**Hand-over note: aerial survey customer, visit of this week**

They map fields and quarries where there is no runway. They want a fixed-wing tricopter VTOL drone: three electric rotors lift it straight up, and a wing carries it in cruise. They would take 150 a year.

**Payload**
- Anything from nothing to 345 g, taken off by hand in the field.
- Their cameras mount with four M3 screws on a 30.5 mm square and look straight down through a clear opening of at least 30 mm.
- Cameras need 5 V at up to 1 A, a serial line and video.

**Size and mass**
- Nominal span 1.3 m, and no more than 300 mm high as it stands.
- For the car it comes apart by hand into pieces no longer than 0.9 m.
- 1,200 g ready to fly, without payload.

**Flying**
- Two hours of slow cruise at 35 W without payload, and one hour with the full payload.
- Five minutes of hover with the full payload.
- Full thrust in hover at least 1.3 times the weight, with the full payload.
- Their chargers are for 14.4 V lithium-ion packs.

**Conditions**
- Gusts and pull-ups to 5 g with the full payload, at speeds up to 100 km/h.
- Dry weather only, but strong sun: reckon with skins at 45 °C.
- It lands on mown grass, so everything except what it stands on stays 30 mm clear of the ground.

**Our side**

We are an ordinary builder of small aircraft. We or our usual suppliers can machine, cut sheet, form and mould plastics, print, work wood, lay up composites, cast, weld, paint and assemble electronics. Catalogue parts come from the normal houses.

# The design

## What the brief turns into

Bought parts weigh about 750 g before screws, which leaves 450 g for everything we make, the screws and the leads. I estimate about 730 g there, so 1,480 g empty. I size loads at 1.8 kg with payload and report the excess below.

- **Hover:** 1.825 kg weighs 17.9 N. The front rotors stand at y = -63, the tail rotor at 575 and the centre of mass at about 176. The tail carries 239/638 of the weight, 6.7 N, and each front rotor 5.6 N (5.2 and 6.4 N before leads are counted).
- **5 g:** the lift is 89 N. Each wing panel carries about 40 N, less 7 N for its own mass. 33 N at 0.27 m gives 9 N m at the root.
- **Energy:** two hours at 35 W take 70 Wh. Four 5 Ah cells at 14.4 V hold 72 Wh.

## Which rotors tilt, and what steers

| Choice | Taken | Alternative | Why it loses |
|---|---|---|---|
| Tilting rotors | two in front | tail rotor only | one tilting rotor cannot also give roll, so the detachable wings need surfaces, servos and plugs |
| | | all three | cruise needs about 1.5 N (half of 55 W at 18 m/s); two front rotors give 16 N at a standstill |
| Stability | swept wing, winglets | tailplane on the boom | the tail rotor sweeps y = 397 to 753, so its wash would press on the tailplane |
| Battery | sliding | fixed | without payload the centre of mass goes to y = 227, behind the neutral point at about 215 |
| Wing joint | a socket each side | one tube across | it would cross the battery's channel |
| Skins | formed ABS | glass or carbon laminate | lighter, but 1,200 lay-ups a year |

Tilting the front pods in opposite directions gives yaw in hover and roll in cruise. At 15° from upright that is 2 × 5.6 N × 0.221 m × sin 15° = 0.64 N m. In cruise 1.5 N at 20° leaves 0.11 N m for roll; whether that masters gusts has to be worked out, or the wings need elevons. The arms hold the front discs ahead of the leading edge, so in hover their wash misses the wing.

The front propellers are 9 × 9 inch, pitched for cruise, and hover pays for it: about 350 W against an ideal 118 W. The tail propeller is 14 × 5.5 inch, since it only lifts.

## A pod that turns round its own servo

The thrust line crosses the tilt axis, so thrust asks no torque of the servo. The motor, propeller and spinner overhang by 0.03 N m, or 0.14 N m at 5 g. The servo gives 0.17 N m rated, 0.5 N m peak and 500°/s.

Two flanged 6 × 10 × 3 bearings sit 4.2 mm apart between centres. Swinging a spinning propeller is their hardest load: 4.4e-5 kg m² × 942 rad/s × 8.7 rad/s = 0.36 N m on average, or 86 N each; with two blades the peaks are twice that.

The pod travels from 20° below ahead to 15° past upright. A hollow spout on the knuckle runs in an arc slot of the motor cradle. It carries the leads across and stops the pod about 4° beyond each end.

The arm is a 16 × 14 mm carbon tube. Full thrust of 8.2 N at 191 mm gives 1.6 N m and 9 MPa, where carbon tube bears hundreds. Inside it run the leads of motor and servo. A wedge at each end fixes the direction of the tilt axis.

## Wings that slide on

A 10 × 8.1 mm carbon joiner carries the bending: 9,000 N mm / 56 mm³ = 160 MPa, or 240 with a factor of 1.5, which the tube's maker has to confirm. It sits 50 mm deep in the centre frame and presses there with about 200 N at each end. The rear former is therefore 4 mm thick around the socket's mouth. A 3 mm pin sets incidence, and a latch holds the wing until a finger lifts it through the belly.

The skin is 0.3 mm ABS on 1.5 mm foam of 80 kg/m³, held by three foam webs. The section is reflexed and has 4.5° of washout, because no tailplane trims it.

## Payload in front, battery behind

The whole nose comes off with a 25° twist. Three lugs hold it, one of them wider so that it fits one way only. Spring contacts carry supply, serial line and video.

The battery slides on two rails. A screw sets it at one of 13 holes, 20 mm apart. A bare screw would ask for a screwdriver in the field, so a knob is glued on its head: 18 turns by finger and thumb free the rod, and the screw stays in its insert. One hole balances 28 g of payload: 28 g × 219 mm is about 310 g × 20 mm.

## Pieces and processes at 150 a year

| Pieces | Material | Process | What it asks |
|---|---|---|---|
| Fuselage, nose and wing skins | ABS | vacuum forming, trimming | halves that draw off a mould; 0.45, 0.5 and 0.3 mm |
| Frames, rings, trays, fittings, knuckles, pods, winglets, root and stub ribs, battery latch, trim knob, tail fairing, leg boss, window frame, nose strip, probe sleeve | PA12 | nylon powder printing | 0.35 mm play for glued tubes; slots where two pieces share a pattern |
| Other ribs, mid former | plywood, 2 mm | laser cutting | flat outlines |
| Webs | foam, 2 mm | knife cutting | straight tapered strips |
| Front bulkhead, camera plate | phenolic laminate, 1.5 mm | routing | rounded inside corners |
| Motor cradles | aluminium 6061-T6 | milling, anodising | 5.5 mm inside radii |
| Pivot shafts | stainless 303 | turning, milling, broaching | a through bore ahead of the spline |
| Spinners | aluminium 6061-T6 | turning, cross-drilling | matching spot faces for balance |
| Boards | FR4 | circuit board making, reflow | plain outlines in 1.6 mm sheet |

Bought: motors, servos, bearings, propellers, battery, speed controllers, radio, sensors, carbon tube and the foam liners.

## Leads

Each motor has a 35 A controller; full throttle asks about 22 A in front and 12 A at the tail. The front motors' phase wires and the servo leads run inside the arms, with plugs at both ends. The compass sits in the left wing tip, away from heavy current.

## Assembly and service

1. Join the frames on the rails, glue them and the bulkhead into the lower shell, lay the tail leads and close the upper shell.
2. Add the joint ring, tail motor, fairing and tail leg.
3. Wire each arm and pod on the bench, then clamp the arm into its fitting.
4. Slide in the avionics tray from the front and plug up.
5. Add wings, propellers, battery and nose.

Two screws release the tray. The boom is glued shut, so its frame and leads cannot be replaced.

## Verdict on each target

- **150 a year:** to be tested. The processes suit it, but the foam liner still lacks its folding tool.
- **Payload mounting, opening:** met. 30.5 mm square, 35.5 mm clear.
- **Payload supply:** not shown. 1 A for the camera, 0.4 for the radio, 0.1 for the left wing and 0.4 to 0.6 for the flight controller use up the 2 A rail, so the power board needs a stronger 5 V regulator.
- **View straight down:** to be tested. The nose droops 5°, so a camera square to it looks straight down only when the drone flies 5° nose up. If cruise differs, the camera needs a wedge.
- **Payload off by hand:** partly met. The nose comes off by hand, but the camera leaves with it, so flying without it takes a second, empty nose, not in the model yet. A payload of another mass also needs the battery's screw moved, and its knob lets a hand do that. A forgotten pack makes cruise unstable, so the flight controller must refuse it unless the tail carries about 37% in hover.
- **Span, height:** met, 1,301 mm against nominal 1.3 m, and 250 of 300 mm.
- **Pieces under 0.9 m:** met: 777 mm for the fuselage with its nose, if the tail blades are turned across, and about 785 mm for a wing from corner to corner.
- **1,200 g empty:** missed, at about 1,480 g. This is the price of formed ABS and printed nylon. Will the buyer take 1,480 g? If not, laminate skins alone won't do, as all the skins weigh only about 215 g: the printed parts must get much lighter too.
- **Two hours at 35 W:** missed in a whole flight. Cruise alone would use 70 of 72 Wh, and two minutes of hover to take off and land need about 8 Wh, which leaves some 1 h 50 min. Cells of 6 Ah at the same current must be found: 86 Wh cover the 78 and leave a tenth. That 35 W carries 1,480 g has yet to be measured.
- **One hour with payload:** to be tested; 55 Wh at an estimated 55 W, and two minutes of hover add 12, which makes 67 of 72 Wh.
- **Five minutes of hover:** to be tested; about 30 of 72 Wh. But 24 A through 0.04 ohm make 23 W, which uncooled warms the pack by some 24 K, and at 60 °C the hover is ended. From 45 °C that comes too soon, so the air through the belly slots has to be worked out.
- **Thrust 1.3 times weight:** to be tested. The front rotors limit it at 8.2/5.6 = 1.46.
- **14.4 V pack:** met, four cells in series at 3.6 V.
- **100 km/h:** to be tested. A pitch of 9 inches at 9,000 rpm advances 34 m/s, against the 28 m/s asked.
- **5 g and hot skins:** to be tested. At 45 °C the heat asks about 1.5 N/mm of the wing skin and 5 g another 1.25. The usual factor of 1.5 makes it 1.5 + 1.5 × 1.25 = 3.4. On foam of 60 kg/m³ the skin would buckle near 3. Foam of 80 kg/m³ is about 1.3 times as stiff, which stiffens skin and foam together by a quarter: 3 × 1.25 = 3.7. That is a narrow margin, so a wing must be loaded hot.
- **Dry weather:** met; the belly has open cooling slots, so rain stays excluded.
- **30 mm clear:** met, 33 mm under the front leg sockets and the upright pods.

Other weak spots:
- With the pods forward, a turning front blade reaches below the ground, so it must start and land with them up. The flight controller must raise them before it frees the motors or lands.
- Losing one motor in hover loses the aircraft. The flight controller must then stop the other two; a clear circle for hovering has to be worked out.
- The foam liner is sold flat, and the tool for its warm fold still has to be made.

The model below has neither the lighter parts nor the cells of 6 Ah nor the second nose yet. All three hold up its release, and so do the flight controller's three rules, roll in cruise, the 5 V regulator, the pack's cooling, the joiner's strength, the hot test of the wing, the tool for the fold and the clear circle for hovering; for the mass, the buyer's consent would do.

design.py (build123d, millimetres) builds the pieces and their assembly, and ends with product, the parts list, where each made piece names the folder of its shop programs. Its other words: bodies: what moves as one, the first standing still; joins: how the copies of a body hold; joints: a tree, each at 0 in the pose drawn; cables: drawn only; order: each copy with the way it comes from, and how far; show: about six seconds of the product at work; yearly: how many are made in a year; spec: the ratings, loads, sizes and flows of such a product; drives: what moves each axis; tools: tool points with their payload; balances: it walks, flies, swims or balances. Part 1 of 3:

FILE: design.py
import math
from functools import cache

from build123d import *

# Tilt-rotor tricopter flying wing. x runs to the left wing tip, y aft, z up; handed pieces are drawn as left ones.

BOND, PLATE_BOND, SEAM_GAP = 0.2, 0.12, 0.08  # glue lines: under a skin, round a flat plate, each side of the nose's seam
SLIP = 0.35  # play of a tube or pin that is glued into a sintered seat
SPREAD = 0.8  # more room in the far seats of a pattern, for the scatter of two sintered pieces

# Fuselage
HULL_WALL = 0.45
HULL_FRONT = 16
HULL = [  # y, half width, bottom, top, fullness above and below the seam
    (11, 53, 49.5, 156, 2, 2), (16, 53, 49.5, 156, 2, 2), (60, 52, 51, 154, 2, 2), (120, 47, 53, 147.5, 2, 2), (180, 38, 54, 137, 2.1, 2.1),
    (240, 29, 54.5, 128, 2.2, 2.1), (300, 24, 55, 121, 2.3, 2.1), (380, 20.5, 56, 116.5, 2.3, 2.1), (460, 19, 59.5, 115, 2.4, 2.3),
    (520, 18.5, 62, 116.5, 2.7, 2.6), (552, 18, 63.5, 120.5, 3, 2.6), (572, 18, 68, 123, 3, 2.4)]
TAIL_CAP = 22  # length of the rounded end
SEAM = [(-4, 103.2), (270, 88.9), (614, 105)]  # y, z of the line where the two shells meet
FAIRING = [  # root fairing: x, y of the leading edge; x, y of the trailing edge; how much thicker than the wing
    (68, 40.5, 68, 243, 1), (63, 37.5, 63, 240.5, 1), (59, 35, 53, 237, 1.05), (55, 31.5, 43, 238, 1.22), (51.5, 26, 33, 246, 1.6), (47, 19, 21.5, 264, 2.2)]

TAIL_MOTOR = Vector(0, 575, 117)  # its base is sunk into the boom
TAIL_OPENING_D, TAIL_SLOT_W, TAIL_SLOT_Y = 30.4, 17, 520  # keyhole under the tail motor and its fairing
DOME_AT, DOME_SIZE, DOME_WALL = Vector(0, 531, 115), (16.5, 40, 21), 1  # tail motor fairing: centre, half axes, wall
DOME_SCREW, DOME_SEAT, ACCESS_D = Vector(0, 500, 113.8), 3.2, 7  # a driver reaches the tail's screws through holes in the belly
VENTS = [(-19, 27.5, 50.5), (19, 27.5, 50.5), (0, 350, 398), (0, 418, 448), (0, 463, 490)]  # x, from y, to y of the cooling slots in the belly
VENT_W, RELEASE_X, RELEASE_D = 7, 48.5, 22  # a finger's way to the wing's latch

# Wing
WING_WALL, LINER_T, LINER_BOND = 0.3, 1.5, 0.04  # each skin is backed by a sheet of rigid foam
FOLD_R, FOLD_AT, FOLD_ARC = 1.5, (0.024, 0.041), (-70, 60)  # the sheet's fold: inside radius; fraction of the chord at which its axis lies, inboard and outboard; its arc
ROOT_X, TIP_X = 63, 630
ROOT_GAP = 0.3
ROOT_LE, ROOT_TE = Vector(ROOT_X, 37.5, 101), Vector(ROOT_X, 240.5, 90.4)
TIP_LE, TIP_TE = Vector(TIP_X, 360, 92), Vector(TIP_X, 508, 96)  # 4.5 degrees of washout
FOIL_THICK, FOIL_CAMBER, FOIL_REFLEX = 0.09, 0.2, 0.6  # reflexed section
FOIL_EDGE = 0.4  # half the trailing edge's thickness
FOIL_POINTS = 16
BEND_R, WINGLET_CANT = 15, 1
WINGLET = [  # z, y of the leading edge, y of the trailing edge
    (130, 380, 509), (160, 392, 512), (190, 405, 515), (213, 416, 517.5), (228, 427, 519), (238, 441, 520), (245, 461, 520.5), (249, 487, 521), (250, 506, 520.5)]
WINGLET_WALL, WINGLET_PLUG, PLUG_DEPTH = 0.8, 12, 1.5  # a piece of its own that plugs into the skins
SPAR_AT, PIN_AT, LATCH_AT, LEAD_AT = 0.3, 0.72, 0.5, 0.16  # fractions of the chord
SPAR_D, SPAR_BORE, SPAR_FROM, SPAR_L = 8, 7, 10, 630
JOINER_D, JOINER_IN, JOINER_OUT, SOCKET_D = 10, 50, 90, 12.6
PIN_D, PIN_L, PIN_MOUTH_D = 3, 20, 6  # incidence pin
RIBS_X, RIB_T, RIB_LEAD_D = (96, 616.5), 2, 5  # at the liner's ends
WEBS_AT, WEB_T = (SPAR_AT, 0.47, 0.67), 2  # the first lies against the front of the spar
ROOT_RIB_W, ROOT_WEB, STUB_RIB_X = 7, 1.6, 60
LATCH_W, LATCH_T, LATCH_BARB, LATCH_ROOT_X, LATCH_TIP_X, LATCH_CATCH = 8, 2.4, 1.3, 78, 46, 6
WING_PLUG, COMPASS = (4, 12, 4), (2.5, 12, 6)  # the compass lies in the left wing's tip, far from all heavy current
PROBE_X, PROBE_D, PROBE_OUT, PROBE_L, PROBE_NOTCH = 380, 3, 72, 100, 4
SENSOR, SENSOR_CHORD = (12, 16, 7), 0.61  # in the root rib, where it can be drawn out

# Nose and its twist lock: sizes along y count from the joint's face, angles from +x towards +z
NOSE_R, NOSE_L, NOSE_FULL, NOSE_WALL = 53, 191, 2.1, 0.5
NOSE_AT = Location((0, 6.5, 102.2), (5, 0, 0))  # the nose droops by 5 degrees
INDEX_Y, INDEX_D, INDEX_HOLE_D = -5, 2.6, 3.2
RING_BORE, RING_SPIGOT, LOCK_R, LOCK_FLANGE = 50.5, 6, 44, 2
LUGS, LUG_R, LUG_T, TWIST = [(30, 24), (150, 24), (270, 36)], 48.5, 2, 25  # middle and arc of each lug; the wide one keys the nose
LUG_RAMP, LUG_RAMP_L = 0.8, 4  # draws the nose in as it turns
LOCK_PLAY, NOSE_SPIGOT, DETENT_R, DETENT_H = 0.3, 8, 47, 1.1
CONTACT_BOARD, CONTACT_Z, CONTACT_HOLES = (47, 13), 35.5, [(-11, -3.8), (11, -3.8)]  # so wide that the pins stay on it through the twist
CONTACT_PITCH, CONTACT_ROW, CONTACT_SOCKET_Y = 2.54, 1.5, -3
CONTACTS = [(k * CONTACT_PITCH, CONTACT_ROW) for k in range(-2, 3)] + [(0, CONTACT_ROW + CONTACT_PITCH)]  # the supply's pin runs on a radius of its own
BODY_PADS_Y, NOSE_PADS_Y = 6, -2.5
CAMERA_R, CAMERA_T, CAMERA_Y, CAMERA_TOP, CAMERA_SCREWS, CAMERA_SCREW_R = 41.5, 1.5, -2, 26, (0, 180, 270), 37
PAYLOAD_HOLES, PAYLOAD_WINDOW = 30.5, 22  # M3 on the 30.5 mm square of camera mounts
PORT_Y, PORT_D, PANE_D, PANE_T, PANE_Z = -50, 36, 38, 1, -45.5  # the camera looks down through the belly

# Frames, battery and avionics
BULKHEAD_Y, BULKHEAD_T, INSIDE_R = HULL_FRONT + RING_SPIGOT, 1.5, 2
FORMER_T, FORMER_RIM = 1.2, 4
TIE_W, LEAD_WINDOW, LEAD_WINDOW_AT = 6, (18, 12), (24, 84)  # the main formers carry the wings' bending round the battery's way
STRUT_X, STRUT_T = 14.5, 1.6  # flanges the front former's posts, which the joiners' inner ends press down
HAUNCH_X, HAUNCH_Z, HAUNCH_T, HAUNCH_HALF, HAUNCH_R = 32, 74, 4, 8, 4  # from this x and z the rear former is thicker, and runs out into the arm round the socket's mouth
MAIN_FORMERS, MID_FORMER, BOOM_FORMERS = (68, 97), 186.5, (272, 339, 412, 455, 508, 562)
BOOM_LEAD, BOOM_LEAD_LEAN, BOOM_LEAD_SLOT = (12.3, 106.9), 120, (6.8, 2.4)  # x and z of the tail motor's wires in the boom's formers
STRIP_W, STRIP_T = 8, 0.9  # lap strips behind the seam
PACK, PACK_Y, CELL_Z = (22, 146, 43.6), 407.5, 78.2  # as it stands for the full payload; CELL_Z is the lower cells' axis
SLED_R, SLED_WALL, SLED_GRIP, SLED_END, PROW_L, PROW_TAPER = 12, 0.95, 20, 1.6, 5, 2.5  # a trough that grips the cells to SLED_GRIP degrees past their middle
RAIL_ANGLE, RAIL_D, RAIL_BORE, RAIL_L = 35, 3, 2, 486  # the trough lies between the two rails as in a vee
ROD_D, ROD_BORE, ROD_Z, ROD_FROM, ROD_L, ROD_SLEEVE_D, ROD_SLEEVE_L = 6, 5, 62.9, 26, 380, 8.6, 27
TRIM_Y, TRIM_PITCH, TRIM_HOLES, TRIM_HOLE_D, TRIM_BOSS_D, TRIM_TOP = 392, 20, 13, 2.1, 6.4, 70.8  # the pack goes one hole forward for each 28 g less of payload
KNOB_D, KNOB_H, KNOB_LIFT = 7.4, 6, 0.3  # on the trim screw's head; KNOB_LIFT keeps it clear of the tray
BUCKLE_X, BUCKLE_T, BUCKLE_Z, BUCKLE_FRONT, BUCKLE_ROOT, BUCKLE_BARB, BUCKLE_STOP = 14.4, 2.8, (71.5, 77), 12, 48, 1.8, 9  # two arms that finger and thumb pinch
TUNNEL_X, TUNNEL_TOP, KEEL_R = 12.6, 111.4, 4.8
DECK_Z, DECK_T, DECK_X, DECK_WAIST, DECK_END, DECK_TAIL_X = 114, 1.2, 34, 100, 185.5, 15.5
DECK_RIB, DECK_LEDGE = 7, 2.3  # height of the ribs along its edges; what stands out beyond them runs under the frame's hooks
DECK_PEG, DECK_PEG_D = (9, 118), 4  # x, z of the pegs that carry its rear end in the mid former
DECK_SCREW = (38, 110)  # x, z
CHEEK_X, CHEEK_Y, CHEEK_Z, PAD_T = 14.4, (30, 62), 80.5, 0.8  # PAD_T: the adhesive pads of controllers and radio
BOARD_T, BOARD_R, POST_D, POST_H = 1.6, 2, 5.5, 4
POWER_BOARD, POWER_Y, POWER_HOLES = (60, 54), 72, (53, 47)
CONTROL_BOARD, CONTROL_Y, CONTROL_HOLES = (40, 40), 122, (30.5, 30.5)
ESC_PADS = [((15, -21), (19.5, -21)), ((-15, -21), (-19.5, -21)), ((15, -15), (19.5, -15))]  # plus and minus of each speed controller, on the power board
INLET_PINS, INLET_PIN_D, INLET_SIGNAL, WIRE_HOLE_D = [(3.6, -11.65), (-3.6, -11.65)], 2.7, (0, -15.3), 1.5  # XT60IPW: pins 7.2 apart, and a blade for the signal
POWER_SOCKETS = {"link": (0, 23.3), "servo 1": (24.5, 12), "servo 2": (-24.5, 12)}
CONTROL_SOCKETS = {"link": (-6.2, -16.6), "payload": (5.7, -16.6), "satellite": (0.5, 16.6), "motor 1": (16.6, -7.8), "motor 3": (16.6, -1.5), "airspeed": (16.6, 6), "motor 2": (-16.6, -7.8), "radio": (-16.6, 3.5)}
SOCKET_H, SERVO_SOCKET_H = 4.3, 8
DAMPER_D, DAMPER_NECK, DAMPER_H = 6, 4, 1.5
GNSS, GNSS_Y = (22, 22, 8), 156
ESC, ESC_Y, RADIO = (5, 27, 13), 47.5, (6, 34, 16)
BATTERY_PLUG, MOTOR_PLUG, SERVO_PLUG, SENSOR_PLUG = (15.5, 9, 8), (5.3, 9, 11), (4.5, 7, 8), (4, 6, 7.5)  # XT60I, MR30, JST PH and JST GH
BATTERY_LEAD_D, BATTERY_LEAD_BEND = 4.5, 17  # AWG 12 silicone wire, and the radius of its turn up to the plug
SERVO_SOCKET_X, SENSOR_SOCKET_X, TAIL_SOCKET_Y, POD_SOCKET_X = 14.5, 24.5, 540, 21
PILOT_D, CLEAR_D = 1.7, 2.4  # for the 2.2 mm tapping screws

# Arms and legs
ARM_D, ARM_BORE = 16, 14
ARM_ANGLE = 37  # ahead of the span
ARM_APEX = Vector(0, 99, 62)  # where the two arms' axes meet
ARM_FROM, ARM_TO = 54, 244
KEY_WIDE, KEY_NARROW, KEY_L, KEY_DRAW = 5, 2, 4, 0.3  # a wedge at each end of the arm sets the tilt axis without play; the tube stops KEY_DRAW short of its floor
ARM_SOCKET_D, ARM_SOCKET_END, COLLAR_D, COLLAR_L = 21, 83, 25, 11
PINCH_AT, CLAMP_EAR, EAR_BELOW, EAR_ABOVE, CLAMP_SLIT = 77, 15, 4, 6, 1.5  # the pinch screw along and beside the arm; its ears
ARM_SCREWS, ARM_BOSS_D, ARM_SEAT_Z, ARM_FLOOR = [(14, 0), (36, 12), (36, -12)], 7.5, 51, 3  # along and beside the arm
ARM_BOSS_PLAY, ARM_HOLE_D = 0.4, 3.6  # M3 by ISO 273 coarse
ARM_LEAD, ARM_LEAD_W, ARM_LEAD_D = (27, 49), 9, 13  # a slot and a bore that pass the arm's plugs
LEG_D, LEG_BORE, LEG_SOCKET_D = 10, 8, 13
FRONT_FOOT, FRONT_HIP, FRONT_LEG_L = Vector(91, 48, 3.9), Vector(55, 58, 48), 57
TAIL_FOOT, TAIL_HIP, TAIL_LEG_L, TAIL_BOSS_L = Vector(0, 573, 3.95), Vector(0, 523, 62), 71, 59
BOSS_AT, BOSS_SIZE = Vector(0, 533, 68), (35, 9)  # the oval into which the tail leg's boss flares: centre, half axes
BOSS_HEEL = 559  # y at which the flare ends, while it is still 1 thick
BOSS_SPIGOTS, BOSS_SPIGOT_D, KEEL_W = (518, 540), 6.4, 11  # through the skin into the boom frame's keel

# Pods: x from the flat inboard face, y and z from the tilt axis
PIVOT, POD_DROOP = Vector(205, -63, 66), 4
TILT_RANGE, TILT_OVERRUN = (-20, 105), 2.5  # from straight ahead; the stops lie a little beyond
POD_W, POD_WALL, POD_EDGE = 37, 1, 10
POD_SIDE = [(-32, -16, 10.5), (-32, 16, 10.5), (32.5, 16, 14.5), (32.5, -16, 14.5)]  # y, z, corner radius
POD_SCREWS, POD_BOSS_D, POD_SEAT_Z = [(18, 27.5), (30, -16)], 6.4, -3
KNUCKLE_R, KNUCKLE_T, KNUCKLE_GAP, SLEEVE_D, SLEEVE_FROM, SLEEVE_BEAD, SPIGOT_FROM = 14.5, 9.5, 0.5, 21, 232, 1.4, 224
SPOUT_R, SPOUT_ARC, SPOUT_D, SPOUT_BORE, SLOT_W, SPIGOT_BORE = 9.9, 40, 6, 4.4, 6.6, 11.5  # takes the leads across the joint and is its stop
CRADLE_X, CRADLE_T, CRADLE_R, CRADLE_HALF, CRADLE_TAIL = 1.2, 2.5, 14.6, 12.5, 5
HUB_R, HUB_L, MOUNT_END, CRADLE_INSIDE_R = 6.5, 6, 26, 5.5
POST_HALF, POSTS_Y = 3, [(-11.4, -6.4), (17.3, 22.3)]
SEAT_D, SEAT_LEAD = 9.99, 0.25  # N7
BEARING = (6, 10, 3, 11.2, 0.6)  # MF106: bore, outside, width, flange's diameter and width
SHAFT_HEAD_D, SHAFT_FLATS, SHAFT_HEAD_X, SHAFT_END, SHAFT_BORE, SHOULDER_D, SHAFT_EDGE = 11, 9, -4, 10, 2.7, 7.2, 0.3
JOURNAL_D = 5.99  # g6 in the bearings
CLIP_T, GROOVE_D, GROOVE_W = 0.7, 5.7, 0.8  # DIN 471 for a 6 mm shaft
END_FLOAT = 0.3  # of the bearings on the journal, each way, so that the pivot screw draws the servo home without straining it
SPLINE_D, SPLINE_ROOT, SPLINE_TEETH, SPLINE_L, SPLINE_PLAY = 4, 3.6, 25, 3, 0.005  # the servo's 25-tooth spline, a push fit as in its horn
SERVO_X, SERVO_COLLAR, SERVO_CASE, SERVO_FRONT = 10.2, 2, (23.2, 23, 12), -6
EAR_X, EAR_T, EAR_HOLES, EAR_THREAD, EAR_DRILL = 17.2, 1.8, (-8.9, 19.8), 4.85, 5.5
MOTOR_X, MOTOR_Y = 16, -25

# Rotors
MOTOR_D, MOTOR_H, MOTOR_STUD, MOTOR_SHAFT, MOTOR_BASE_D, MOTOR_BASE_H, STATOR_D = 27.9, 25, 14, 5, 25.6, 3.5, 22
MOTOR_HOLES = [(r * math.cos(math.radians(a)), r * math.sin(math.radians(a))) for r, a in ((8, 45), (9.5, 135), (8, 225), (9.5, 315))]  # M3 on 16 and 19 mm, crossed
MOTOR_RELIEF_D, LEAD_NOTCH_W, LEAD_NOTCH_R = 7, 5, 9
TAIL_MOTOR_H, TAIL_DECK_T, TAIL_LINER = 29, 2.5, 1
HUB_D, HUB_H, HUB_BORE, BLADE_EDGE = 13, 6, 5.1, 0.8
FRONT_BLADE = [  # radius, chord ahead of and behind the pitch axis, blade angle, thickness
    (4, 4.5, 4.5, 12, 4.2), (9, 8, 4.8, 22, 3.8), (15, 14, 5.5, 32, 3.2), (22, 17, 13, 40, 2.8), (30, 17.5, 16.5, 42, 2.5), (40, 15.5, 13, 39, 2.3), (55, 13.5, 8.5, 33, 2),
    (75, 12.5, 4.5, 26, 1.7), (95, 11.5, 1, 21, 1.4), (111, 11, -2, 18, 1.2), (114.3, 9.5, -4, 18, 1.1)]
TAIL_BLADE = [
    (4, 4.5, 4.5, 6, 4.2), (10, 6, 5, 11, 3.8), (18, 7.5, 7, 17, 3.3), (32, 10, 16, 22, 3), (48, 13, 24, 21, 2.8), (70, 14, 24, 17, 2.5), (100, 14, 20, 13, 2.1),
    (130, 13, 15, 10, 1.8), (160, 11, 9, 8, 1.4), (172, 9, 5, 7, 1.3), (177.8, 6, 1, 7, 1.2)]
SPINNER_D, SPINNER_L, SPINNER_BAND, SPINNER_ARC, SPINNER_TIP, SPINNER_THREAD, SPINNER_DRILL = 13, 21, 3, 33, 1, 9.5, 12.5
TOMMY_D, TOMMY_Z = 2.5, 16  # cross hole for the bar that tightens the spinner
TOMMY_SPOT_D, TOMMY_SPOT_X = 3, 2.9  # its spot faces, alike on both sides for balance


def eased(rows, at):
    """The row at `at`, on smooth curves through the rows that never overshoot them."""
    k = max(i for i in range(len(rows) - 1) if i == 0 or rows[i][0] <= at)
    step = rows[k + 1][0] - rows[k][0]
    t = (at - rows[k][0]) / step

    def slope(i, c):
        p, q = ((rows[j + 1][c] - rows[j][c]) / (rows[j + 1][0] - rows[j][0]) for j in (max(i - 1, 0), min(i, len(rows) - 2)))
        return 2 * p * q / (p + q) * step if p * q > 0 else 0

    return [(1 + 2 * t) * (1 - t) ** 2 * rows[k][c] + t * (1 - t) ** 2 * slope(k, c) + t * t * (3 - 2 * t) * rows[k + 1][c] + t * t * (t - 1) * slope(k + 1, c) for c in range(1, len(rows[0]))]


def halved(rows):
    """The rows, with one more between each two."""
    places = [at for a, b in zip(rows, rows[1:]) for at in (a[0], (a[0] + b[0]) / 2)] + [rows[-1][0]]
    return [(at, *eased(rows, at)) for at in places]


def seam_z(y):
    (y0, z0), (y1, z1) = SEAM[:2] if y < SEAM[1][0] else SEAM[1:]
    return z0 + (z1 - z0) * (y - y0) / (y1 - y0)


def block(x0, x1, y0, y1, z0, z1):
    return Solid.make_box(x1 - x0, y1 - y0, z1 - z0, Plane((x0, y0, z0)))


def rod(start, way, d, length):
    return Solid.make_cylinder(d / 2, length, Plane(start, z_dir=way))


def both(shape):
    return [shape, shape.mirror(Plane.YZ)]


def hull_points(y, depth, shrink=1.0, count=32):
    """Points round the fuselage at y, `depth` under its outside; `shrink` closes the tail's end."""
    half, bottom, top, above, below = eased(HULL, min(y, HULL[-1][0]))
    mid, points = seam_z(y), []
    for k in range(count):
        c, s = math.cos(2 * math.pi * k / count), math.sin(2 * math.pi * k / count)
        high, n, close = (top - mid, above, shrink**0.55) if c > 0 else (mid - bottom, below, shrink**1.1)
        r = (abs(s) ** n + abs(c) ** n) ** (-1 / n)
        points.append(Vector((half - depth) * shrink * r * s, y, mid + (high - depth) * close * r * c))
    return points


def hull_wire(y, depth, shrink=1.0):
    points = hull_points(y, depth, shrink)
    return Wire([Edge.make_spline(points, periodic=True, parameters=list(range(len(points) + 1)))])


@cache
def hull(depth=0.0):
    """The fuselage without its root fairings, `depth` under the outside."""
    stations = [HULL[0][0] - depth, *range(30, 511, 20), 526, 540, 552, 561, 567]
    cap = [(HULL[-1][0] + (TAIL_CAP - depth) * math.sin(math.radians(a)), math.cos(math.radians(a))) for a in (0, 12, 24, 36, 48, 59, 69, 78)]
    return Solid.make_loft([hull_wire(y, depth) for y in stations] + [hull_wire(y, depth, shrink) for y, shrink in cap])


def hull_slice(y0, y1, depth=HULL_WALL + BOND):
    """A short length of the room inside the fuselage."""
    count = max(2, round((y1 - y0) / 12) + 1)
    return Solid.make_loft([hull_wire(y0 + (y1 - y0) * k / (count - 1), depth) for k in range(count)])


def foil_height(u, chord, side, fat=1.0):
    """Height of the upper (side 1) or lower (-1) surface over the chord line, at the fraction u of the chord."""
    half = 5 * FOIL_THICK * (0.2969 * u**0.5 - 0.126 * u - 0.3516 * u**2 + 0.2843 * u**3 - 0.1036 * u**4)
    return chord * fat * (FOIL_CAMBER * u * (1 - u) * (FOIL_REFLEX - u) + side * half) + side * FOIL_EDGE * u


def foil_side(le, te, side, depth=0.0, up=Vector(0, 0, 1), fat=1.0, edge=0.1):
    """Points from the leading to the trailing edge on one side of the section, `depth` under the surface, ending where its half thickness is `edge`."""
    chord, along = (te - le).length, (te - le).normalized()
    end = next(u / 500 for u in range(500, 0, -1) if sum(s * foil_height(u / 500, chord, s, fat) for s in (1, -1)) / 2 - depth >= edge - 1e-6)
    points = [le + along * depth * 1.15]
    for k in range(1, FOIL_POINTS + 1):
        u = end * (k / FOIL_POINTS) ** 2
        rise = (foil_height(u, chord, side, fat) - foil_height(u * 0.99, chord, side, fat)) / (0.01 * u * chord)
        sink = depth / math.hypot(1, rise)
        points.append(le + along * (u * chord + side * rise * sink * 1.15) + up * (foil_height(u, chord, side, fat) - side * sink))
    return points


def spline(points):
    return Edge.make_spline(points, parameters=list(range(len(points))))


def foil_wire(le, te, depth=0.0, blunt=False, **more):
    """A closed section; a hollow in it is blunt at the front."""
    upper, lower = (foil_side(le, te, side, depth, **more) for side in (1, -1))
    edges = [spline(upper[:2:-1]), Edge.make_line(upper[3], lower[3]), spline(lower[3:])] if blunt else [spline(upper[::-1] + lower[1:])]
    return Wire([*edges, Edge.make_line(lower[-1], upper[-1])])


def wing_edges(x):
    t = (x - ROOT_X) / (TIP_X - ROOT_X)
    return ROOT_LE + (TIP_LE - ROOT_LE) * t, ROOT_TE + (TIP_TE - ROOT_TE) * t


def wing_point(x, u):
    """The point on the camber line at x and the fraction u of the chord."""
    le, te = wing_edges(x)
    return le + (te - le) * u + Vector(0, 0, sum(foil_height(u, (te - le).length, s) for s in (1, -1)) / 2)


def wing_slice(x0, x1, depth=WING_WALL + BOND, edge=0.6, blunt=False):
    """A length of the room inside the wing."""
    return Solid.make_loft([foil_wire(*wing_edges(x), depth, blunt, edge=edge) for x in (x0, x1)], True)


def wing_skin(side):
    sections = []
    for x in (ROOT_X + ROOT_GAP / 2, TIP_X):
        le, te = wing_edges(x)
        outer, inner = foil_side(le, te, side), foil_side(le, te, side, WING_WALL, edge=0.35)
        sections.append(Wire([spline(outer), *Wire.make_polygon([outer[-1], te, inner[-1]], close=False).edges(), spline(inner[::-1]), Edge.make_line(inner[0], outer[0])]))
    return Solid.make_loft(sections, True)


@cache
def fairing(depth=0.0):
    """The left root fairing, which flares from the wing's section into the fuselage."""
    sections = []
    for x0, y0, x1, y1, fat in FAIRING:
        out = depth * (x0 > ROOT_X) - depth * (fat > 2)
        sections.append(foil_wire(Vector(x0 + out, y0, seam_z(y0)), Vector(x1 + out, y1, seam_z(y1)), depth, fat=fat))
    return Solid.make_loft(sections)


@cache
def fuselage(depth=0.0):
    return hull(depth).fuse(*both(fairing(depth)))


def seam_side(side, half=ROOT_X - ROOT_GAP / 2):
    """All that lies above (1) or below (-1) the fuselage's seam."""
    with BuildPart() as room:
        with BuildSketch(Plane.YZ):
            Polygon(*[*SEAM, (SEAM[-1][0], 100 + 80 * side), (SEAM[0][0], 100 + 80 * side)][::side], align=None)
        extrude(amount=half, both=True)
    return room.part


@cache
def fuselage_half(side):
    room = seam_side(side) & block(-100, 100, HULL_FRONT, 700, 0, 200)
    return (fuselage() & room) - fuselage(HULL_WALL)


def winglet(depth=0.0):
    """The winglet with the bend at its foot, `depth` under the outside."""
    centre = Vector(TIP_X, 0, (TIP_LE.Z + TIP_TE.Z) / 2 + BEND_R)
    full, sections = 90 - WINGLET_CANT, []
    for k in range(7):
        t = max(k / 6, 0.06 * (depth > 0))  # the hollow begins behind a web
        up = Vector(-math.sin(math.radians(full * t)), 0, math.cos(math.radians(full * t)))
        spot, twist = centre - up * BEND_R, up * (TIP_LE.Z - TIP_TE.Z) / 2 * (1 - t)
        sections.append(foil_wire(spot + twist + Vector(0, TIP_LE.Y + 12 * t, 0), spot - twist + Vector(0, TIP_TE.Y, 0), depth, depth > 0, up=up, edge=0.3 if depth else 0.1))
    bend, sections = Solid.make_loft(sections), sections[-1:]
    for z, y0, y1 in halved(WINGLET)[:-6 if depth else None]:
        x = spot.X + (z - spot.Z) * math.tan(math.radians(WINGLET_CANT))
        sections.append(foil_wire(Vector(x, y0, z), Vector(x, y1, z), depth, depth > 0, up=up, edge=0.3 if depth else 0.1))
    return bend + Solid.make_loft(sections)


def nose_radius(back, depth=0.0):
    return (NOSE_R - depth) * (1 - (back / (NOSE_L - depth)) ** NOSE_FULL) ** (1 / NOSE_FULL)


def nose_half(depth=0.0):
    """The upper half of the nose, `depth` under the outside."""
    steps = [(NOSE_L - depth) * math.sin(math.radians(a)) for a in range(0, 86, 5)]
    with BuildPart() as half:
        with BuildSketch():
            with BuildLine():
                Spline([(nose_radius(s, depth), -s) for s in steps] + [(0, depth - NOSE_L)], tangents=[(0, -1), (-1, 0)])
                Polyline((0, depth - NOSE_L), (0, 0), (NOSE_R - depth, 0))
            make_face()
        revolve(axis=Axis((0, 0, 0), (0, -1, 0)), revolution_arc=180)
    return half.part


ARM_WAY = Vector(math.cos(math.radians(ARM_ANGLE)), -math.sin(math.radians(ARM_ANGLE)), 0)
ARM_SIDE = Vector(0, 0, 1).cross(ARM_WAY)


def on_arm(along, aside=0.0, up=0.0):
    return ARM_APEX + ARM_WAY * along + ARM_SIDE * aside + Vector(0, 0, up)


def arm_key(end, way, play=0.0, length=KEY_L):
    """The wedge that stands in an arm's underside at `end`, and points along `way` into the tube."""
    half = lambda along: (KEY_WIDE + (KEY_NARROW - KEY_WIDE) * along / KEY_L) / 2 - play
    with BuildPart() as key:
        with BuildSketch(Plane(end - Vector(0, 0, ARM_D / 2 + 0.6), x_dir=way, z_dir=(0, 0, 1))):
            Polygon((-1, -half(-1)), (length, -half(length)), (length, half(length)), (-1, half(-1)), align=None)
        extrude(amount=2.4)
    return key.part


def pod_body(depth=0.0):
    with BuildPart() as pod:
        with BuildSketch(Plane.YZ.offset(depth)) as side:
            Polygon(*[(y, z) for y, z, _ in POD_SIDE][::-1], align=None)
            for y, z, r in POD_SIDE:
                fillet(side.vertices().sort_by_distance((y, z))[0], r)
            if depth:
                offset(amount=-depth)
        extrude(amount=POD_W - 2 * depth)
        fillet(pod.edges().group_by(Axis.X)[-1], POD_EDGE - depth)
        fillet(pod.edges().group_by(Axis.X)[0], 1.5 * POD_WALL - depth)
    return pod.part


def blade_points(row, side, hand):
    """Points from the trailing to the leading edge on the back (1) or face (-1) of a blade; hand 1 turns anticlockwise about the thrust."""
    r, ahead, behind, angle, thick = row
    along = Vector(0, hand * math.cos(math.radians(angle)), math.sin(math.radians(angle)))
    up = Vector(0, -hand * along.Z, hand * along.Y)
    points = []
    for k in range(9):
        u = k / 8
        bulge = 4 * u**1.3 * (1 - u**1.3)
        points.append(Vector(r, 0, 0) + along * ((ahead + behind) * u - behind) + up * bulge * (0.02 * (ahead + behind) + side * (thick - BLADE_EDGE) / 2) + Vector(0, 0, side * BLADE_EDGE / 2))
    return points


def propeller(rows, hand):
    sections = []
    for row in halved(rows):
        back, face = blade_points(row, 1, hand), blade_points(row, -1, hand)
        sections.append(Wire([spline(back), Edge.make_line(back[-1], face[-1]), spline(face[::-1]), Edge.make_line(face[0], back[0])]))
    blade = Solid.make_loft(sections)
    with BuildPart() as prop:
        Cylinder(HUB_D / 2, HUB_H)
        with PolarLocations(0, 2):
            add(blade)
        Hole(HUB_BORE / 2)
    return prop.part


SPAR_ROOT = wing_point(ROOT_X, SPAR_AT)
SPAR_WAY = (wing_point(TIP_X, SPAR_AT) - SPAR_ROOT).normalized()  # the wing slides on along its spar
PIN_ROOT, LATCH_ROOT, LEAD_ROOT = (wing_point(ROOT_X, u) for u in (PIN_AT, LATCH_AT, LEAD_AT))
RELEASE_AT = LATCH_ROOT + SPAR_WAY * (RELEASE_X - ROOT_X) / SPAR_WAY.X
CATCH_FACE = Plane(LATCH_ROOT - SPAR_WAY * LATCH_CATCH, x_dir=Vector(0, 0, 1).cross(SPAR_WAY), z_dir=SPAR_WAY)
SENSOR_AT = wing_point(ROOT_X, SENSOR_CHORD) + Vector(SENSOR[0] / 2 + 0.6, 0, 0)
PROBE_AT = wing_edges(PROBE_X)[0]
FRONT_LEG_WAY, TAIL_LEG_WAY = (FRONT_HIP - FRONT_FOOT).normalized(), (TAIL_HIP - TAIL_FOOT).normalized()
SPOUT_ANGLE = -sum(TILT_RANGE) / 2
SPOUT_AT = Vector(0, SPOUT_R * math.cos(math.radians(SPOUT_ANGLE)), SPOUT_R * math.sin(math.radians(SPOUT_ANGLE)))
SLOT_ARC = TILT_RANGE[1] - TILT_RANGE[0] + 2 * TILT_OVERRUN + SPOUT_ARC
BEARINGS_X = (CRADLE_X - BEARING[4], CRADLE_X + HUB_L + BEARING[4])
SHOULDER_X, CLIP_X = BEARINGS_X[0] - END_FLOAT, BEARINGS_X[1] + END_FLOAT
RAIL_X, RAIL_Z = (SLED_R + RAIL_D / 2) * math.sin(math.radians(RAIL_ANGLE)), CELL_Z - (SLED_R + RAIL_D / 2) * math.cos(math.radians(RAIL_ANGLE))
UPPER_CELL_Z = CELL_Z + PACK[2] - PACK[0]
COMPASS_AT = wing_point(RIBS_X[1], LEAD_AT) + Vector((RIB_T + COMPASS[0]) / 2, 0, 0)


def bar_section(root, x, wide, low, high):
    start = root + SPAR_WAY * (x - ROOT_X) / SPAR_WAY.X
    return Wire.make_polygon([start + Vector(0, y, z) for y, z in ((-wide / 2, low), (wide / 2, low), (wide / 2, high), (-wide / 2, high))])


def swept(root, x0, x1, wide, low, high):
    """A bar along the spar's direction from x0 to x1, round a point of the wing's root."""
    return Solid.extrude(Face(bar_section(root, x0, wide, low, high)), SPAR_WAY * (x1 - x0) / SPAR_WAY.X)


def flared(root, x0, x1, wide, low, high, grow):
    """Such a bar, grown all round at x1: a lead-in."""
    return Solid.make_loft([bar_section(root, x0, wide, low, high), bar_section(root, x1, wide + 2 * grow, low - grow, high + grow)], True)


def sector(r0, r1, y0, y1, middle, arc):
    """Part of a ring about the nose's axis."""
    face = Face(Wire.make_polygon([(r0, y0, 0), (r1, y0, 0), (r1, y1, 0), (r0, y1, 0)]))
    return Solid.revolve(face.rotate(Axis.Y, arc / 2 - middle), arc, Axis((0, 0, 0), (0, -1, 0)))


def polar(r, angle, y=0.0):
    return Vector(r * math.cos(math.radians(angle)), y, r * math.sin(math.radians(angle)))


def corners(size, y=0.0):
    return [(i * size[0] / 2, y + j * size[1] / 2) for i in (-1, 1) for j in (-1, 1)]




def upper_openings():
    with BuildSketch() as openings:
        with Locations((0, TAIL_MOTOR.Y)):
            Circle(TAIL_OPENING_D / 2)
        with Locations((0, (TAIL_SLOT_Y + TAIL_MOTOR.Y) / 2)):
            SlotCenterToCenter(TAIL_MOTOR.Y - TAIL_SLOT_Y, TAIL_SLOT_W, rotation=90)
        with Locations((0, DOME_SCREW.Y)):
            Circle(ACCESS_D / 2)
    return openings.sketch


def lead_slot():
    """Where the left arm's leads pass the belly."""
    at = on_arm(sum(ARM_LEAD) / 2)
    with BuildSketch() as slot:
        with Locations((at.X, at.Y)):
            SlotOverall(ARM_LEAD[1] - ARM_LEAD[0], ARM_LEAD_W, rotation=-ARM_ANGLE)
    return slot.sketch


def lower_openings():
    holes = [(on_arm(*spot), ARM_BOSS_D + 1.5) for spot in ARM_SCREWS] + [(RELEASE_AT, RELEASE_D)]
    with BuildSketch() as openings:
        add(lead_slot())
        mirror(about=Plane.YZ)
        for at, d in holes:
            with Locations((at.X, at.Y), (-at.X, at.Y)):
                Circle(d / 2)
        for x, y0, y1 in VENTS:
            with Locations((x, (y0 + y1) / 2)):
                SlotOverall(y1 - y0, VENT_W, rotation=90)
        with Locations(*[(0, y) for y in (DOME_SCREW.Y, *BOSS_SPIGOTS)], *[(x, TAIL_MOTOR.Y + y) for x, y in MOTOR_HOLES]):
            Circle(ACCESS_D / 2)
    return openings.sketch


def make_upper_shell():
    with BuildPart() as shell:
        add(fuselage_half(1))
        extrude(upper_openings(), amount=200, mode=Mode.SUBTRACT)
    return shell.part


def make_lower_shell():
    with BuildPart() as shell:
        add(fuselage_half(-1))
        extrude(lower_openings(), amount=200, mode=Mode.SUBTRACT)
    return shell.part


def cell_outline(lower, upper):
    """Round both rows of cells, at these radii; x and y are the aircraft's x and z."""
    with BuildSketch() as outline:
        with BuildLine():
            ThreePointArc((-lower, CELL_Z), (0, CELL_Z - lower), (lower, CELL_Z))
            Line((lower, CELL_Z), (upper, UPPER_CELL_Z))
            ThreePointArc((upper, UPPER_CELL_Z), (0, UPPER_CELL_Z + upper), (-upper, UPPER_CELL_Z))
            Line((-upper, UPPER_CELL_Z), (-lower, CELL_Z))
        make_face()
    return outline.sketch


def across(y):
    """The plane through the fuselage at y; its x and y are the aircraft's x and z, and it looks ahead."""
    return Plane.XZ.offset(-y)


def battery_way(y):
    """The room that the battery's tray slides through at y, with the notches of its rails and, as far as that reaches, of its rod."""
    with BuildSketch() as way:
        add(cell_outline(TUNNEL_X, TUNNEL_TOP - UPPER_CELL_Z))
        with Locations((RAIL_X, RAIL_Z), (-RAIL_X, RAIL_Z)):
            Circle((RAIL_D + SLIP) / 2)
        if y < ROD_FROM + ROD_L:
            with Locations((0, ROD_Z)):
                Circle(KEEL_R)
                Rectangle(TRIM_BOSS_D + 1, 10, align=(Align.CENTER, Align.MIN))
    return way.sketch


def formers(places, strips=None):
    """Rings inside the skin, joined from strips[0] to strips[1] by two lap strips behind the seam."""
    depth = HULL_WALL + BOND
    slabs = [block(-60, 60, y, y + FORMER_T, 0, 200) for y in places]
    with BuildPart() as rings:
        if strips:
            first, last = strips
            band = Face(Wire.make_polygon([(-60, y, seam_z(y) + k * STRIP_W / 2) for y, k in ((first, -1), (last, -1), (last, 1), (first, 1))]))
            add(hull_slice(first - 1, last + 1) & Solid.extrude(band, (120, 0, 0)).fuse(*slabs))
            add(hull_slice(first - 2, last + 2, depth + STRIP_T).cut(*slabs), mode=Mode.SUBTRACT)
        else:
            add([hull_slice(y, y + FORMER_T) for y in places])
        for y in places:
            window = hull_slice(y - 1, y + FORMER_T + 1, depth + FORMER_RIM)
            if y < PACK_Y + PACK[1]:  # posts and bars round the battery's way
                window -= block(-TUNNEL_X - 3, TUNNEL_X + 3, y - 2, y + 4, 0, DECK_Z) + block(-60, 60, y - 2, y + 4, TUNNEL_TOP - 1, DECK_Z)
                extrude(across(y + 3) * battery_way(y), amount=4, mode=Mode.SUBTRACT)
            add([s for s in window.solids() if s.volume > 60], mode=Mode.SUBTRACT)
    return rings.part


def haunch():
    """Carries the left socket's mouth, and spreads its load into the rear main former."""
    back = MAIN_FORMERS[1] - FORMER_T + HAUNCH_T
    with BuildPart() as web:
        with BuildSketch(across(back)) as outline:
            with BuildLine():
                Spline([(p.X, p.Z) for p in hull_points(back, HULL_WALL + BOND + 0.1)[::-1]], periodic=True)
            make_face()
            with Locations((0, SPAR_ROOT.Z)):
                Rectangle(2 * STUB_RIB_X, 2 * HAUNCH_HALF)
            fillet([v for v in outline.vertices() if HAUNCH_X < v.X < STUB_RIB_X - 1], HAUNCH_R)
            with Locations((HAUNCH_X, HAUNCH_Z)):
                Rectangle(STUB_RIB_X, DECK_Z - HAUNCH_Z, align=Align.MIN, mode=Mode.INTERSECT)
        extrude(amount=HAUNCH_T)
    return web.part


def make_centre_frame():
    depth, front = HULL_WALL + BOND, BULKHEAD_Y + BULKHEAD_T
    with BuildPart() as side:
        add(rod(SPAR_ROOT - SPAR_WAY * (JOINER_IN + 12), SPAR_WAY, SOCKET_D, JOINER_IN + 18) & block(TUNNEL_X, ROOT_X - ROOT_GAP / 2, MAIN_FORMERS[0] - 2, 200, 0, 200))
        add(haunch())
        add(hull_slice(MAIN_FORMERS[0] - TIE_W / 2, MAIN_FORMERS[0] + TIE_W / 2, depth + 1) & block(STRUT_X, STRUT_X + STRUT_T, 0, 200, 0, DECK_Z - 1))
        for y in MAIN_FORMERS:
            add(hull_slice(y, y + FORMER_T, depth + 1) & block(TUNNEL_X + 1, 60, 0, 200, 0, DECK_Z - 1))
        add(block(DECK_SCREW[0] - 2.75, DECK_SCREW[0] + 2.75, front, front + 10, DECK_SCREW[1] - 2.75, DECK_Z))
        add(block(DECK_X - 2, DECK_X + 1.8, front, MAIN_FORMERS[1] + 1, DECK_Z - 2.5, DECK_Z))  # the deck slides on these
        with BuildSketch(across(MAIN_FORMERS[1] + 1)):  # and under these hooks
            with Locations((DECK_X, DECK_Z)):
                Polygon((0.3, 0), (1.8, 0), (1.8, 3.4), (-1.8, 3.4), (-1.8, DECK_T + 0.9), (0.3, DECK_T), align=None)
        extrude(amount=8)
        for spot in ARM_SCREWS:
            at = on_arm(*spot)
            add(rod((at.X, at.Y, ARM_SEAT_Z), (0, 0, 1), ARM_BOSS_D, 9 + at.X**2 / 90))
    with BuildPart() as frame:
        add(formers(MAIN_FORMERS))
        add((hull_slice(61, MAIN_FORMERS[1] + 0.7, depth + 0.1) & block(-60, 60, 0, 200, 0, 77)) - hull_slice(60, MAIN_FORMERS[1] + 2, depth + 1.4))  # floor above the arms' fittings
        add(both(side.part))
        add([block(-TUNNEL_X - 8, TUNNEL_X + 8, y - TIE_W / 2, y + TIE_W / 2, TUNNEL_TOP, DECK_Z) for y in MAIN_FORMERS])
        with BuildSketch(across(MAIN_FORMERS[1] + 2)):
            with Locations(*[(s * LEAD_WINDOW_AT[0], LEAD_WINDOW_AT[1]) for s in (1, -1)]):
                SlotOverall(*LEAD_WINDOW, rotation=90)
        extrude(amount=MAIN_FORMERS[1] - MAIN_FORMERS[0] + 3, mode=Mode.SUBTRACT)
        cuts = [rod(SPAR_ROOT - SPAR_WAY * (JOINER_IN + 0.5), SPAR_WAY, JOINER_D + 0.2, JOINER_IN + 8), Solid.make_cone(JOINER_D / 2, JOINER_D / 2 + 0.4, 2, Plane(SPAR_ROOT + SPAR_WAY, z_dir=SPAR_WAY)),
                rod((DECK_SCREW[0], front, DECK_SCREW[1]), (0, 1, 0), PILOT_D, 8.5), Solid.extrude(lead_slot().face(), (0, 0, ARM_APEX.Z + 11))]
        cuts += [rod(on_arm(*spot, ARM_SEAT_Z - ARM_APEX.Z), (0, 0, 1), 4, 6.5) for spot in ARM_SCREWS]
        for cut in cuts:
            add(both(cut), mode=Mode.SUBTRACT)
    return frame.part


def plug_window(x0, x1):
    return block(x0, x1, LEAD_ROOT.Y - (WING_PLUG[1] + SLIP) / 2, LEAD_ROOT.Y + (WING_PLUG[1] + SLIP) / 2, LEAD_ROOT.Z - (WING_PLUG[2] + SLIP) / 2, LEAD_ROOT.Z + (WING_PLUG[2] + SLIP) / 2)


@cache
def make_left_stub_rib():
    """Closes the root fairing, and takes the wing's pin, latch and plug."""
    with BuildPart() as rib:
        web = wing_slice(STUB_RIB_X, ROOT_X - ROOT_GAP / 2, HULL_WALL + PLATE_BOND, 0.8)
        add(web & web.translate((0, 0, 0.15)))  # more glue below, where the shell is nearly flat
        add(swept(LATCH_ROOT, LATCH_TIP_X, STUB_RIB_X + 1, LATCH_W + 3, -LATCH_T / 2 - 2.5, 0).split(CATCH_FACE))  # the latch's ledge
        add(swept(PIN_ROOT, ROOT_X - 10, STUB_RIB_X + 1, 6.5, -3, 3))
        add(rod(SPAR_ROOT - SPAR_WAY * 15, SPAR_WAY, SOCKET_D + SLIP, 25), mode=Mode.SUBTRACT)
        add(rod(PIN_ROOT - SPAR_WAY * 14, SPAR_WAY, PIN_D + SLIP, 18), mode=Mode.SUBTRACT)
        add(Solid.make_cone(PIN_D / 2, PIN_MOUTH_D / 2 + 1, 4, Plane(PIN_ROOT - SPAR_WAY * 2.6, z_dir=SPAR_WAY)), mode=Mode.SUBTRACT)
        slot = (LATCH_W + 0.8, -LATCH_T / 2 - 0.05, LATCH_T / 2 + LATCH_BARB + 0.3)
        add(swept(LATCH_ROOT, LATCH_TIP_X, ROOT_X + 1, *slot), mode=Mode.SUBTRACT)
        add(flared(LATCH_ROOT, ROOT_X - 1.8, ROOT_X, *slot, 1.2), mode=Mode.SUBTRACT)
        add(plug_window(STUB_RIB_X - 1, ROOT_X + 1), mode=Mode.SUBTRACT)
    return rib.part


def make_right_stub_rib():
    return mirror(make_left_stub_rib(), about=Plane.YZ)


def make_mid_former():
    """Lies in its own x and y, which are the aircraft's x and z. Its arms prop the stub ribs."""
    with BuildPart() as plate:
        with BuildSketch():
            with BuildLine():
                Spline([(p.X, p.Z) for p in hull_points(MID_FORMER + RIB_T, HULL_WALL + PLATE_BOND)[::-1]], periodic=True)
            make_face()
            with Locations((0, PIN_ROOT.Z)):
                Rectangle(2 * STUB_RIB_X, 6)
            add(battery_way(MID_FORMER), mode=Mode.SUBTRACT)
            with Locations((24, 97), (-24, 97)):
                SlotOverall(28, 14, rotation=90, mode=Mode.SUBTRACT)
            with Locations(*[(s * DECK_PEG[0], DECK_PEG[1]) for s in (1, -1)]):
                Circle((DECK_PEG_D + 0.2) / 2, mode=Mode.SUBTRACT)
            with Locations((0, 127)):
                SlotOverall(22, 7, mode=Mode.SUBTRACT)
        extrude(amount=RIB_T / 2, both=True)
    return plate.part


def make_boom_frame():
    """Ends in a cup that lines the tail's tip, and whose lid is the tail motor's deck."""
    depth, deck, (former, wall) = HULL_WALL + BOND + 0.1, TAIL_MOTOR.Z, BOOM_FORMERS[-2:]
    prow = PACK_Y + PACK[1] + 2  # the bulkhead alone locates the battery; its far end stays free
    with BuildPart() as cup:
        add(hull(depth) & block(-30, 30, wall + 0.5, 700, seam_z(wall) - STRIP_W, deck))
        add(hull(depth + TAIL_LINER) & block(-30, 30, wall, 700, 0, deck - TAIL_DECK_T), mode=Mode.SUBTRACT)
    with BuildPart() as keel:  # takes the tail leg's load to two formers
        add(hull_slice(former + 0.5, wall + 0.5, depth) & block(-KEEL_W / 2, KEEL_W / 2, 0, 700, 0, CELL_Z))
        add(rod((0, former, CELL_Z), (0, 1, 0), 2 * TUNNEL_X + 0.2, prow - former), mode=Mode.SUBTRACT)
        add(Solid.make_cone(TUNNEL_X + 0.1, TUNNEL_X + 0.1 - PROW_TAPER, PROW_L, Plane((0, prow, CELL_Z), z_dir=(0, 1, 0))), mode=Mode.SUBTRACT)
        add(block(-20, 20, former, wall + 1, CELL_Z - SLED_R + PROW_TAPER - 0.9, 120), mode=Mode.SUBTRACT)
    with BuildPart() as frame:
        add(formers(BOOM_FORMERS, (BOOM_FORMERS[0], wall + FORMER_T)))
        add([hull_slice(wall, wall + FORMER_T, depth + 2), cup.part, keel.part])
        add(block(-4, 4, DOME_SCREW.Y - 4, TAIL_SOCKET_Y - 6, TUNNEL_TOP + 0.2, DOME_SCREW.Z + 0.9))  # spine under the fairing; the screw's head is sunk in it, away from the cells
        add(block(-6, 6, TAIL_SOCKET_Y - MOTOR_PLUG[1] - 1, wall + 0.5, deck - TAIL_DECK_T - 0.3, deck))  # shelf for the motor's plug
        add(rod(DOME_SCREW, (0, 0, 1), ACCESS_D - 1, DOME_SEAT))
        add(block(-20, 20, TAIL_SLOT_Y, wall + 5, deck, 140), mode=Mode.SUBTRACT)
        add([rod(DOME_SCREW, (0, 0, 1), CLEAR_D, 5), rod(DOME_SCREW, (0, 0, -1), 4.8, 3)], mode=Mode.SUBTRACT)
        with BuildSketch(Plane.XY.offset(55)):  # the hole locates the tail leg's boss, and the slot clocks it
            with Locations((0, BOSS_SPIGOTS[0])):
                Circle((BOSS_SPIGOT_D + SLIP) / 2)
            with Locations((0, BOSS_SPIGOTS[1])):
                SlotCenterToCenter(SPREAD, BOSS_SPIGOT_D + SLIP, rotation=90)
        extrude(amount=15, mode=Mode.SUBTRACT)
        with BuildSketch(across(former + 3)):
            with Locations(BOOM_LEAD):
                SlotOverall(*BOOM_LEAD_SLOT, rotation=BOOM_LEAD_LEAN)
        extrude(amount=former - BOOM_FORMERS[0] + 4, mode=Mode.SUBTRACT)
        with BuildSketch(across(wall + 3)):
            with Locations((0, CELL_Z + 6)):
                SlotOverall(20, 12, rotation=90)  # lets the pack's cooling air through
        extrude(amount=4, mode=Mode.SUBTRACT)
        with BuildSketch(Plane(TAIL_MOTOR)):
            Circle(MOTOR_RELIEF_D / 2)
            with Locations(*MOTOR_HOLES):
                Circle(3.4 / 2)
        extrude(amount=-TAIL_DECK_T, mode=Mode.SUBTRACT)
    return frame.part

def make_front_bulkhead():
    """Lies in its own x and y, which are the aircraft's x and z."""
    with BuildPart() as plate:
        with BuildSketch():
            with BuildLine():
                Spline([(p.X, p.Z) for p in hull_points(BULKHEAD_Y + BULKHEAD_T, HULL_WALL + PLATE_BOND)[::-1]], periodic=True)
            make_face()
            with BuildSketch(mode=Mode.SUBTRACT) as window:
                half = [(KEEL_R, ROD_Z - KEEL_R), (KEEL_R, 66.8), (8, 69), (BUCKLE_X + 0.2, 69), (BUCKLE_X + 0.2, CHEEK_Z - 1),  # rod, tray and latch
                        (40, CHEEK_Z - 1), (45, 92), (46, 105), (DECK_X + 0.6, 105), (DECK_X + 0.6, 133), (17, 147)]  # plugs and fingers; deck
                Polygon(*half, *[(-x, z) for x, z in half[::-1]], align=None)
                fillet(window.vertices(), INSIDE_R)
            with Locations(*[(s * DECK_SCREW[0], DECK_SCREW[1]) for s in (1, -1)]):
                Circle(CLEAR_D / 2, mode=Mode.SUBTRACT)
        extrude(amount=BULKHEAD_T)
    return plate.part


def contact_seat(face_y, way):
    """The web and two bosses that carry a contact board whose pads lie at face_y; `way` is the side that they stand on."""
    back = face_y + way * BOARD_T
    web = block(-34, 34, *sorted((back + way * 4, back + way * 5.4)), CONTACT_Z - 6.5, 60) & rod((0, -30, 0), (0, 1, 0), 2 * RING_BORE + 2, 60)
    web -= block(-8, 8, -30, 30, 0, CONTACT_Z + 4)  # room for the board's socket
    for x, z in CONTACT_HOLES:
        web += rod((x, back, CONTACT_Z + z), (0, way, 0), POST_D, 6.5)
        web -= rod((x, back, CONTACT_Z + z), (0, way, 0), PILOT_D, 7)
    return web


def make_joint_ring():
    rear = Plane((0, HULL_FRONT, (HULL[1][2] + HULL[1][3]) / 2), x_dir=(1, 0, 0), z_dir=(0, -1, 0))
    with BuildPart() as lock:
        for (lug, arc), (_, next_arc) in zip(LUGS, LUGS[1:] + LUGS[:1]):
            add(sector(LOCK_R, RING_BORE + 1.5, 0, LOCK_FLANGE, lug - TWIST + 60.5 + (arc - next_arc) / 4, 118 - (arc + next_arc) / 2))
            add(sector(LOCK_R, RING_BORE + 1.5, LOCK_FLANGE - 0.5, LOCK_FLANGE + LUG_T + LOCK_PLAY, lug + arc / 2 + 2.1, 4))  # the lug stops here
        add([sector(RING_BORE - 1.2, RING_BORE - 0.2, -1, 3, 81.5, 25), sector(LOCK_R - 1, RING_BORE - 0.5, -1, 3, 93.3, 1.2)], mode=Mode.SUBTRACT)  # frees the detent's tongue
        add(Solid.make_cone(1.5, 0.7, DETENT_H, Plane(polar(DETENT_R, 90), z_dir=(0, -1, 0))))
        add(contact_seat(BODY_PADS_Y, 1))
    with BuildPart() as ring:
        add(Solid.make_loft([Wire.make_circle(NOSE_R, Plane.XZ).moved(NOSE_AT), Wire.make_circle(NOSE_R, rear)], True))
        add(rod(rear.origin + Vector(0, -1, 0), (0, 1, 0), 2 * (NOSE_R - HULL_WALL - 0.25), RING_SPIGOT + 1))
        add(rod((0, -5, 0), (0, 1, 0), 2 * RING_BORE, 40).moved(NOSE_AT), mode=Mode.SUBTRACT)
        add(lock.part.moved(NOSE_AT))
    return ring.part


def dome(depth):
    sections = []
    for angle in range(-84, 85, 12):
        c, s = math.cos(math.radians(angle)), math.sin(math.radians(angle))
        plane = Plane(DOME_AT + Vector(0, (DOME_SIZE[1] - depth) * s, 0), x_dir=(0, 0, -1), z_dir=(0, 1, 0))
        sections.append(Wire([Edge.make_ellipse((DOME_SIZE[2] - depth) * c, (DOME_SIZE[0] - depth) * c, plane)]))
    return Solid.make_loft(sections)


def make_tail_fairing():
    seat = DOME_SCREW + Vector(0, 0, DOME_SEAT)
    with BuildPart() as cap:
        add(dome(0) & block(-30, 30, 0, 700, 107, 200))
        add(dome(DOME_WALL), mode=Mode.SUBTRACT)
        add(hull_slice(484, HULL[-1][0], -0.25), mode=Mode.SUBTRACT)
        add(rod(TAIL_MOTOR - Vector(0, 0, 20), (0, 0, 1), MOTOR_D + 3, 50), mode=Mode.SUBTRACT)
        add(rod(seat, (0, 0, 1), POST_D, 25) & dome(DOME_WALL / 2))
        add(rod(seat, (0, 0, 1), PILOT_D, 7.5), mode=Mode.SUBTRACT)
    return cap.part


def make_tail_leg_boss():
    """Its toe lies under the boom's last former and its heel just ahead of the end wall."""
    mouth = TAIL_FOOT + TAIL_LEG_WAY * TAIL_BOSS_L
    with BuildPart() as boss:
        with BuildSketch(Plane(mouth, x_dir=TAIL_LEG_WAY.cross(Vector(1, 0, 0)), z_dir=TAIL_LEG_WAY)):
            Circle(LEG_SOCKET_D / 2)
        with BuildSketch(Plane(BOSS_AT, x_dir=(0, 1, 0), z_dir=(0, 0, 1))):
            Ellipse(*BOSS_SIZE)
        loft()
        add(hull_slice(490, HULL[-1][0], -BOND - 0.05), mode=Mode.SUBTRACT)
        split(bisect_by=across(BOSS_HEEL))
        add([rod((0, y, 60), (0, 0, 1), BOSS_SPIGOT_D, CELL_Z - TUNNEL_X - 60.3) for y in BOSS_SPIGOTS])
        chamfer(boss.edges().filter_by(GeomType.CIRCLE).group_by(Axis.Z)[-1], 0.4)
        add(rod(mouth, TAIL_LEG_WAY, LEG_D + SLIP, TAIL_LEG_L - TAIL_BOSS_L), mode=Mode.SUBTRACT)
    return boss.part


def make_battery_tray():
    """The pack clips into it. It slides along the rod to balance the aircraft, and a screw through one of the rod's holes keeps it there."""
    front, rear, cell = PACK_Y - 0.2, PACK_Y + PACK[1] + 0.2, SLED_R - SLED_WALL
    with BuildPart() as tray:
        add(rod((0, front - SLED_END, CELL_Z), (0, 1, 0), 2 * SLED_R, rear - front + SLED_END))
        add(rod((0, front, CELL_Z), (0, 1, 0), 2 * cell, rear - front), mode=Mode.SUBTRACT)
        add(block(-20, 20, front, rear, CELL_Z + cell * math.sin(math.radians(SLED_GRIP)), 120), mode=Mode.SUBTRACT)
        for plane, at, high in ((Plane.YZ, CELL_Z - 2.5, 8), (Plane.XY.rotated((0, 0, 90)), 0, 7)):  # air reaches the cells through its sides and floor
            with BuildSketch(plane):
                with Locations((PACK_Y + PACK[1] / 2, at)):
                    with GridLocations(PACK[1] / 4, 0, 4, 1):
                        SlotOverall(28, high)
            extrude(amount=CELL_Z, both=True, mode=Mode.SUBTRACT)
        for y, inset in ((rear, 0), (rear + PROW_L, PROW_TAPER)):  # the prow finds its way through the formers
            with BuildSketch(across(y)):
                add(cell_outline(SLED_R - inset, PACK[0] / 2 - inset))
        loft()
        extrude(across(rear + PROW_L) * cell_outline(SLED_R - 4, PACK[0] / 2 - 4), amount=PROW_L, mode=Mode.SUBTRACT)
        add(rod((0, front, ROD_Z), (0, -1, 0), ROD_SLEEVE_D, ROD_SLEEVE_L))
        with BuildSketch(Plane.YZ):
            Polygon((front - 1, ROD_Z), (front - 1, CELL_Z + 3), (TRIM_Y + 3, TRIM_TOP - 0.5), (front - ROD_SLEEVE_L + 1, ROD_Z + 4), (front - ROD_SLEEVE_L + 1, ROD_Z), align=None)
        extrude(amount=1.2, both=True)
        add(rod((0, TRIM_Y, ROD_Z), (0, 0, 1), TRIM_BOSS_D, TRIM_TOP - ROD_Z))
        add(rod((0, front + 1, ROD_Z), (0, -1, 0), ROD_D + 0.3, ROD_SLEEVE_L + 2), mode=Mode.SUBTRACT)
        add([rod((0, TRIM_Y, TRIM_TOP + 2), (0, 0, -1), KNOB_D + 0.8, 2), rod((0, TRIM_Y, TRIM_TOP), (0, 0, -1), 3, 4), rod((0, TRIM_Y, TRIM_TOP), (0, 0, -1), TRIM_HOLE_D + 0.1, 15)], mode=Mode.SUBTRACT)
    return tray.part


def make_trim_knob():
    """Glued on the trim screw's head, so that finger and thumb can turn it."""
    with BuildPart() as knob:
        with BuildSketch():
            Circle(KNOB_D / 2)
            with PolarLocations(KNOB_D / 2, 8):
                Circle(0.5, mode=Mode.SUBTRACT)
        extrude(amount=KNOB_H)
        add(rod((0, 0, -1), (0, 0, 1), 4 + SLIP, 2.6 - KNOB_LIFT), mode=Mode.SUBTRACT)  # the head is 1.6 high
    return knob.part
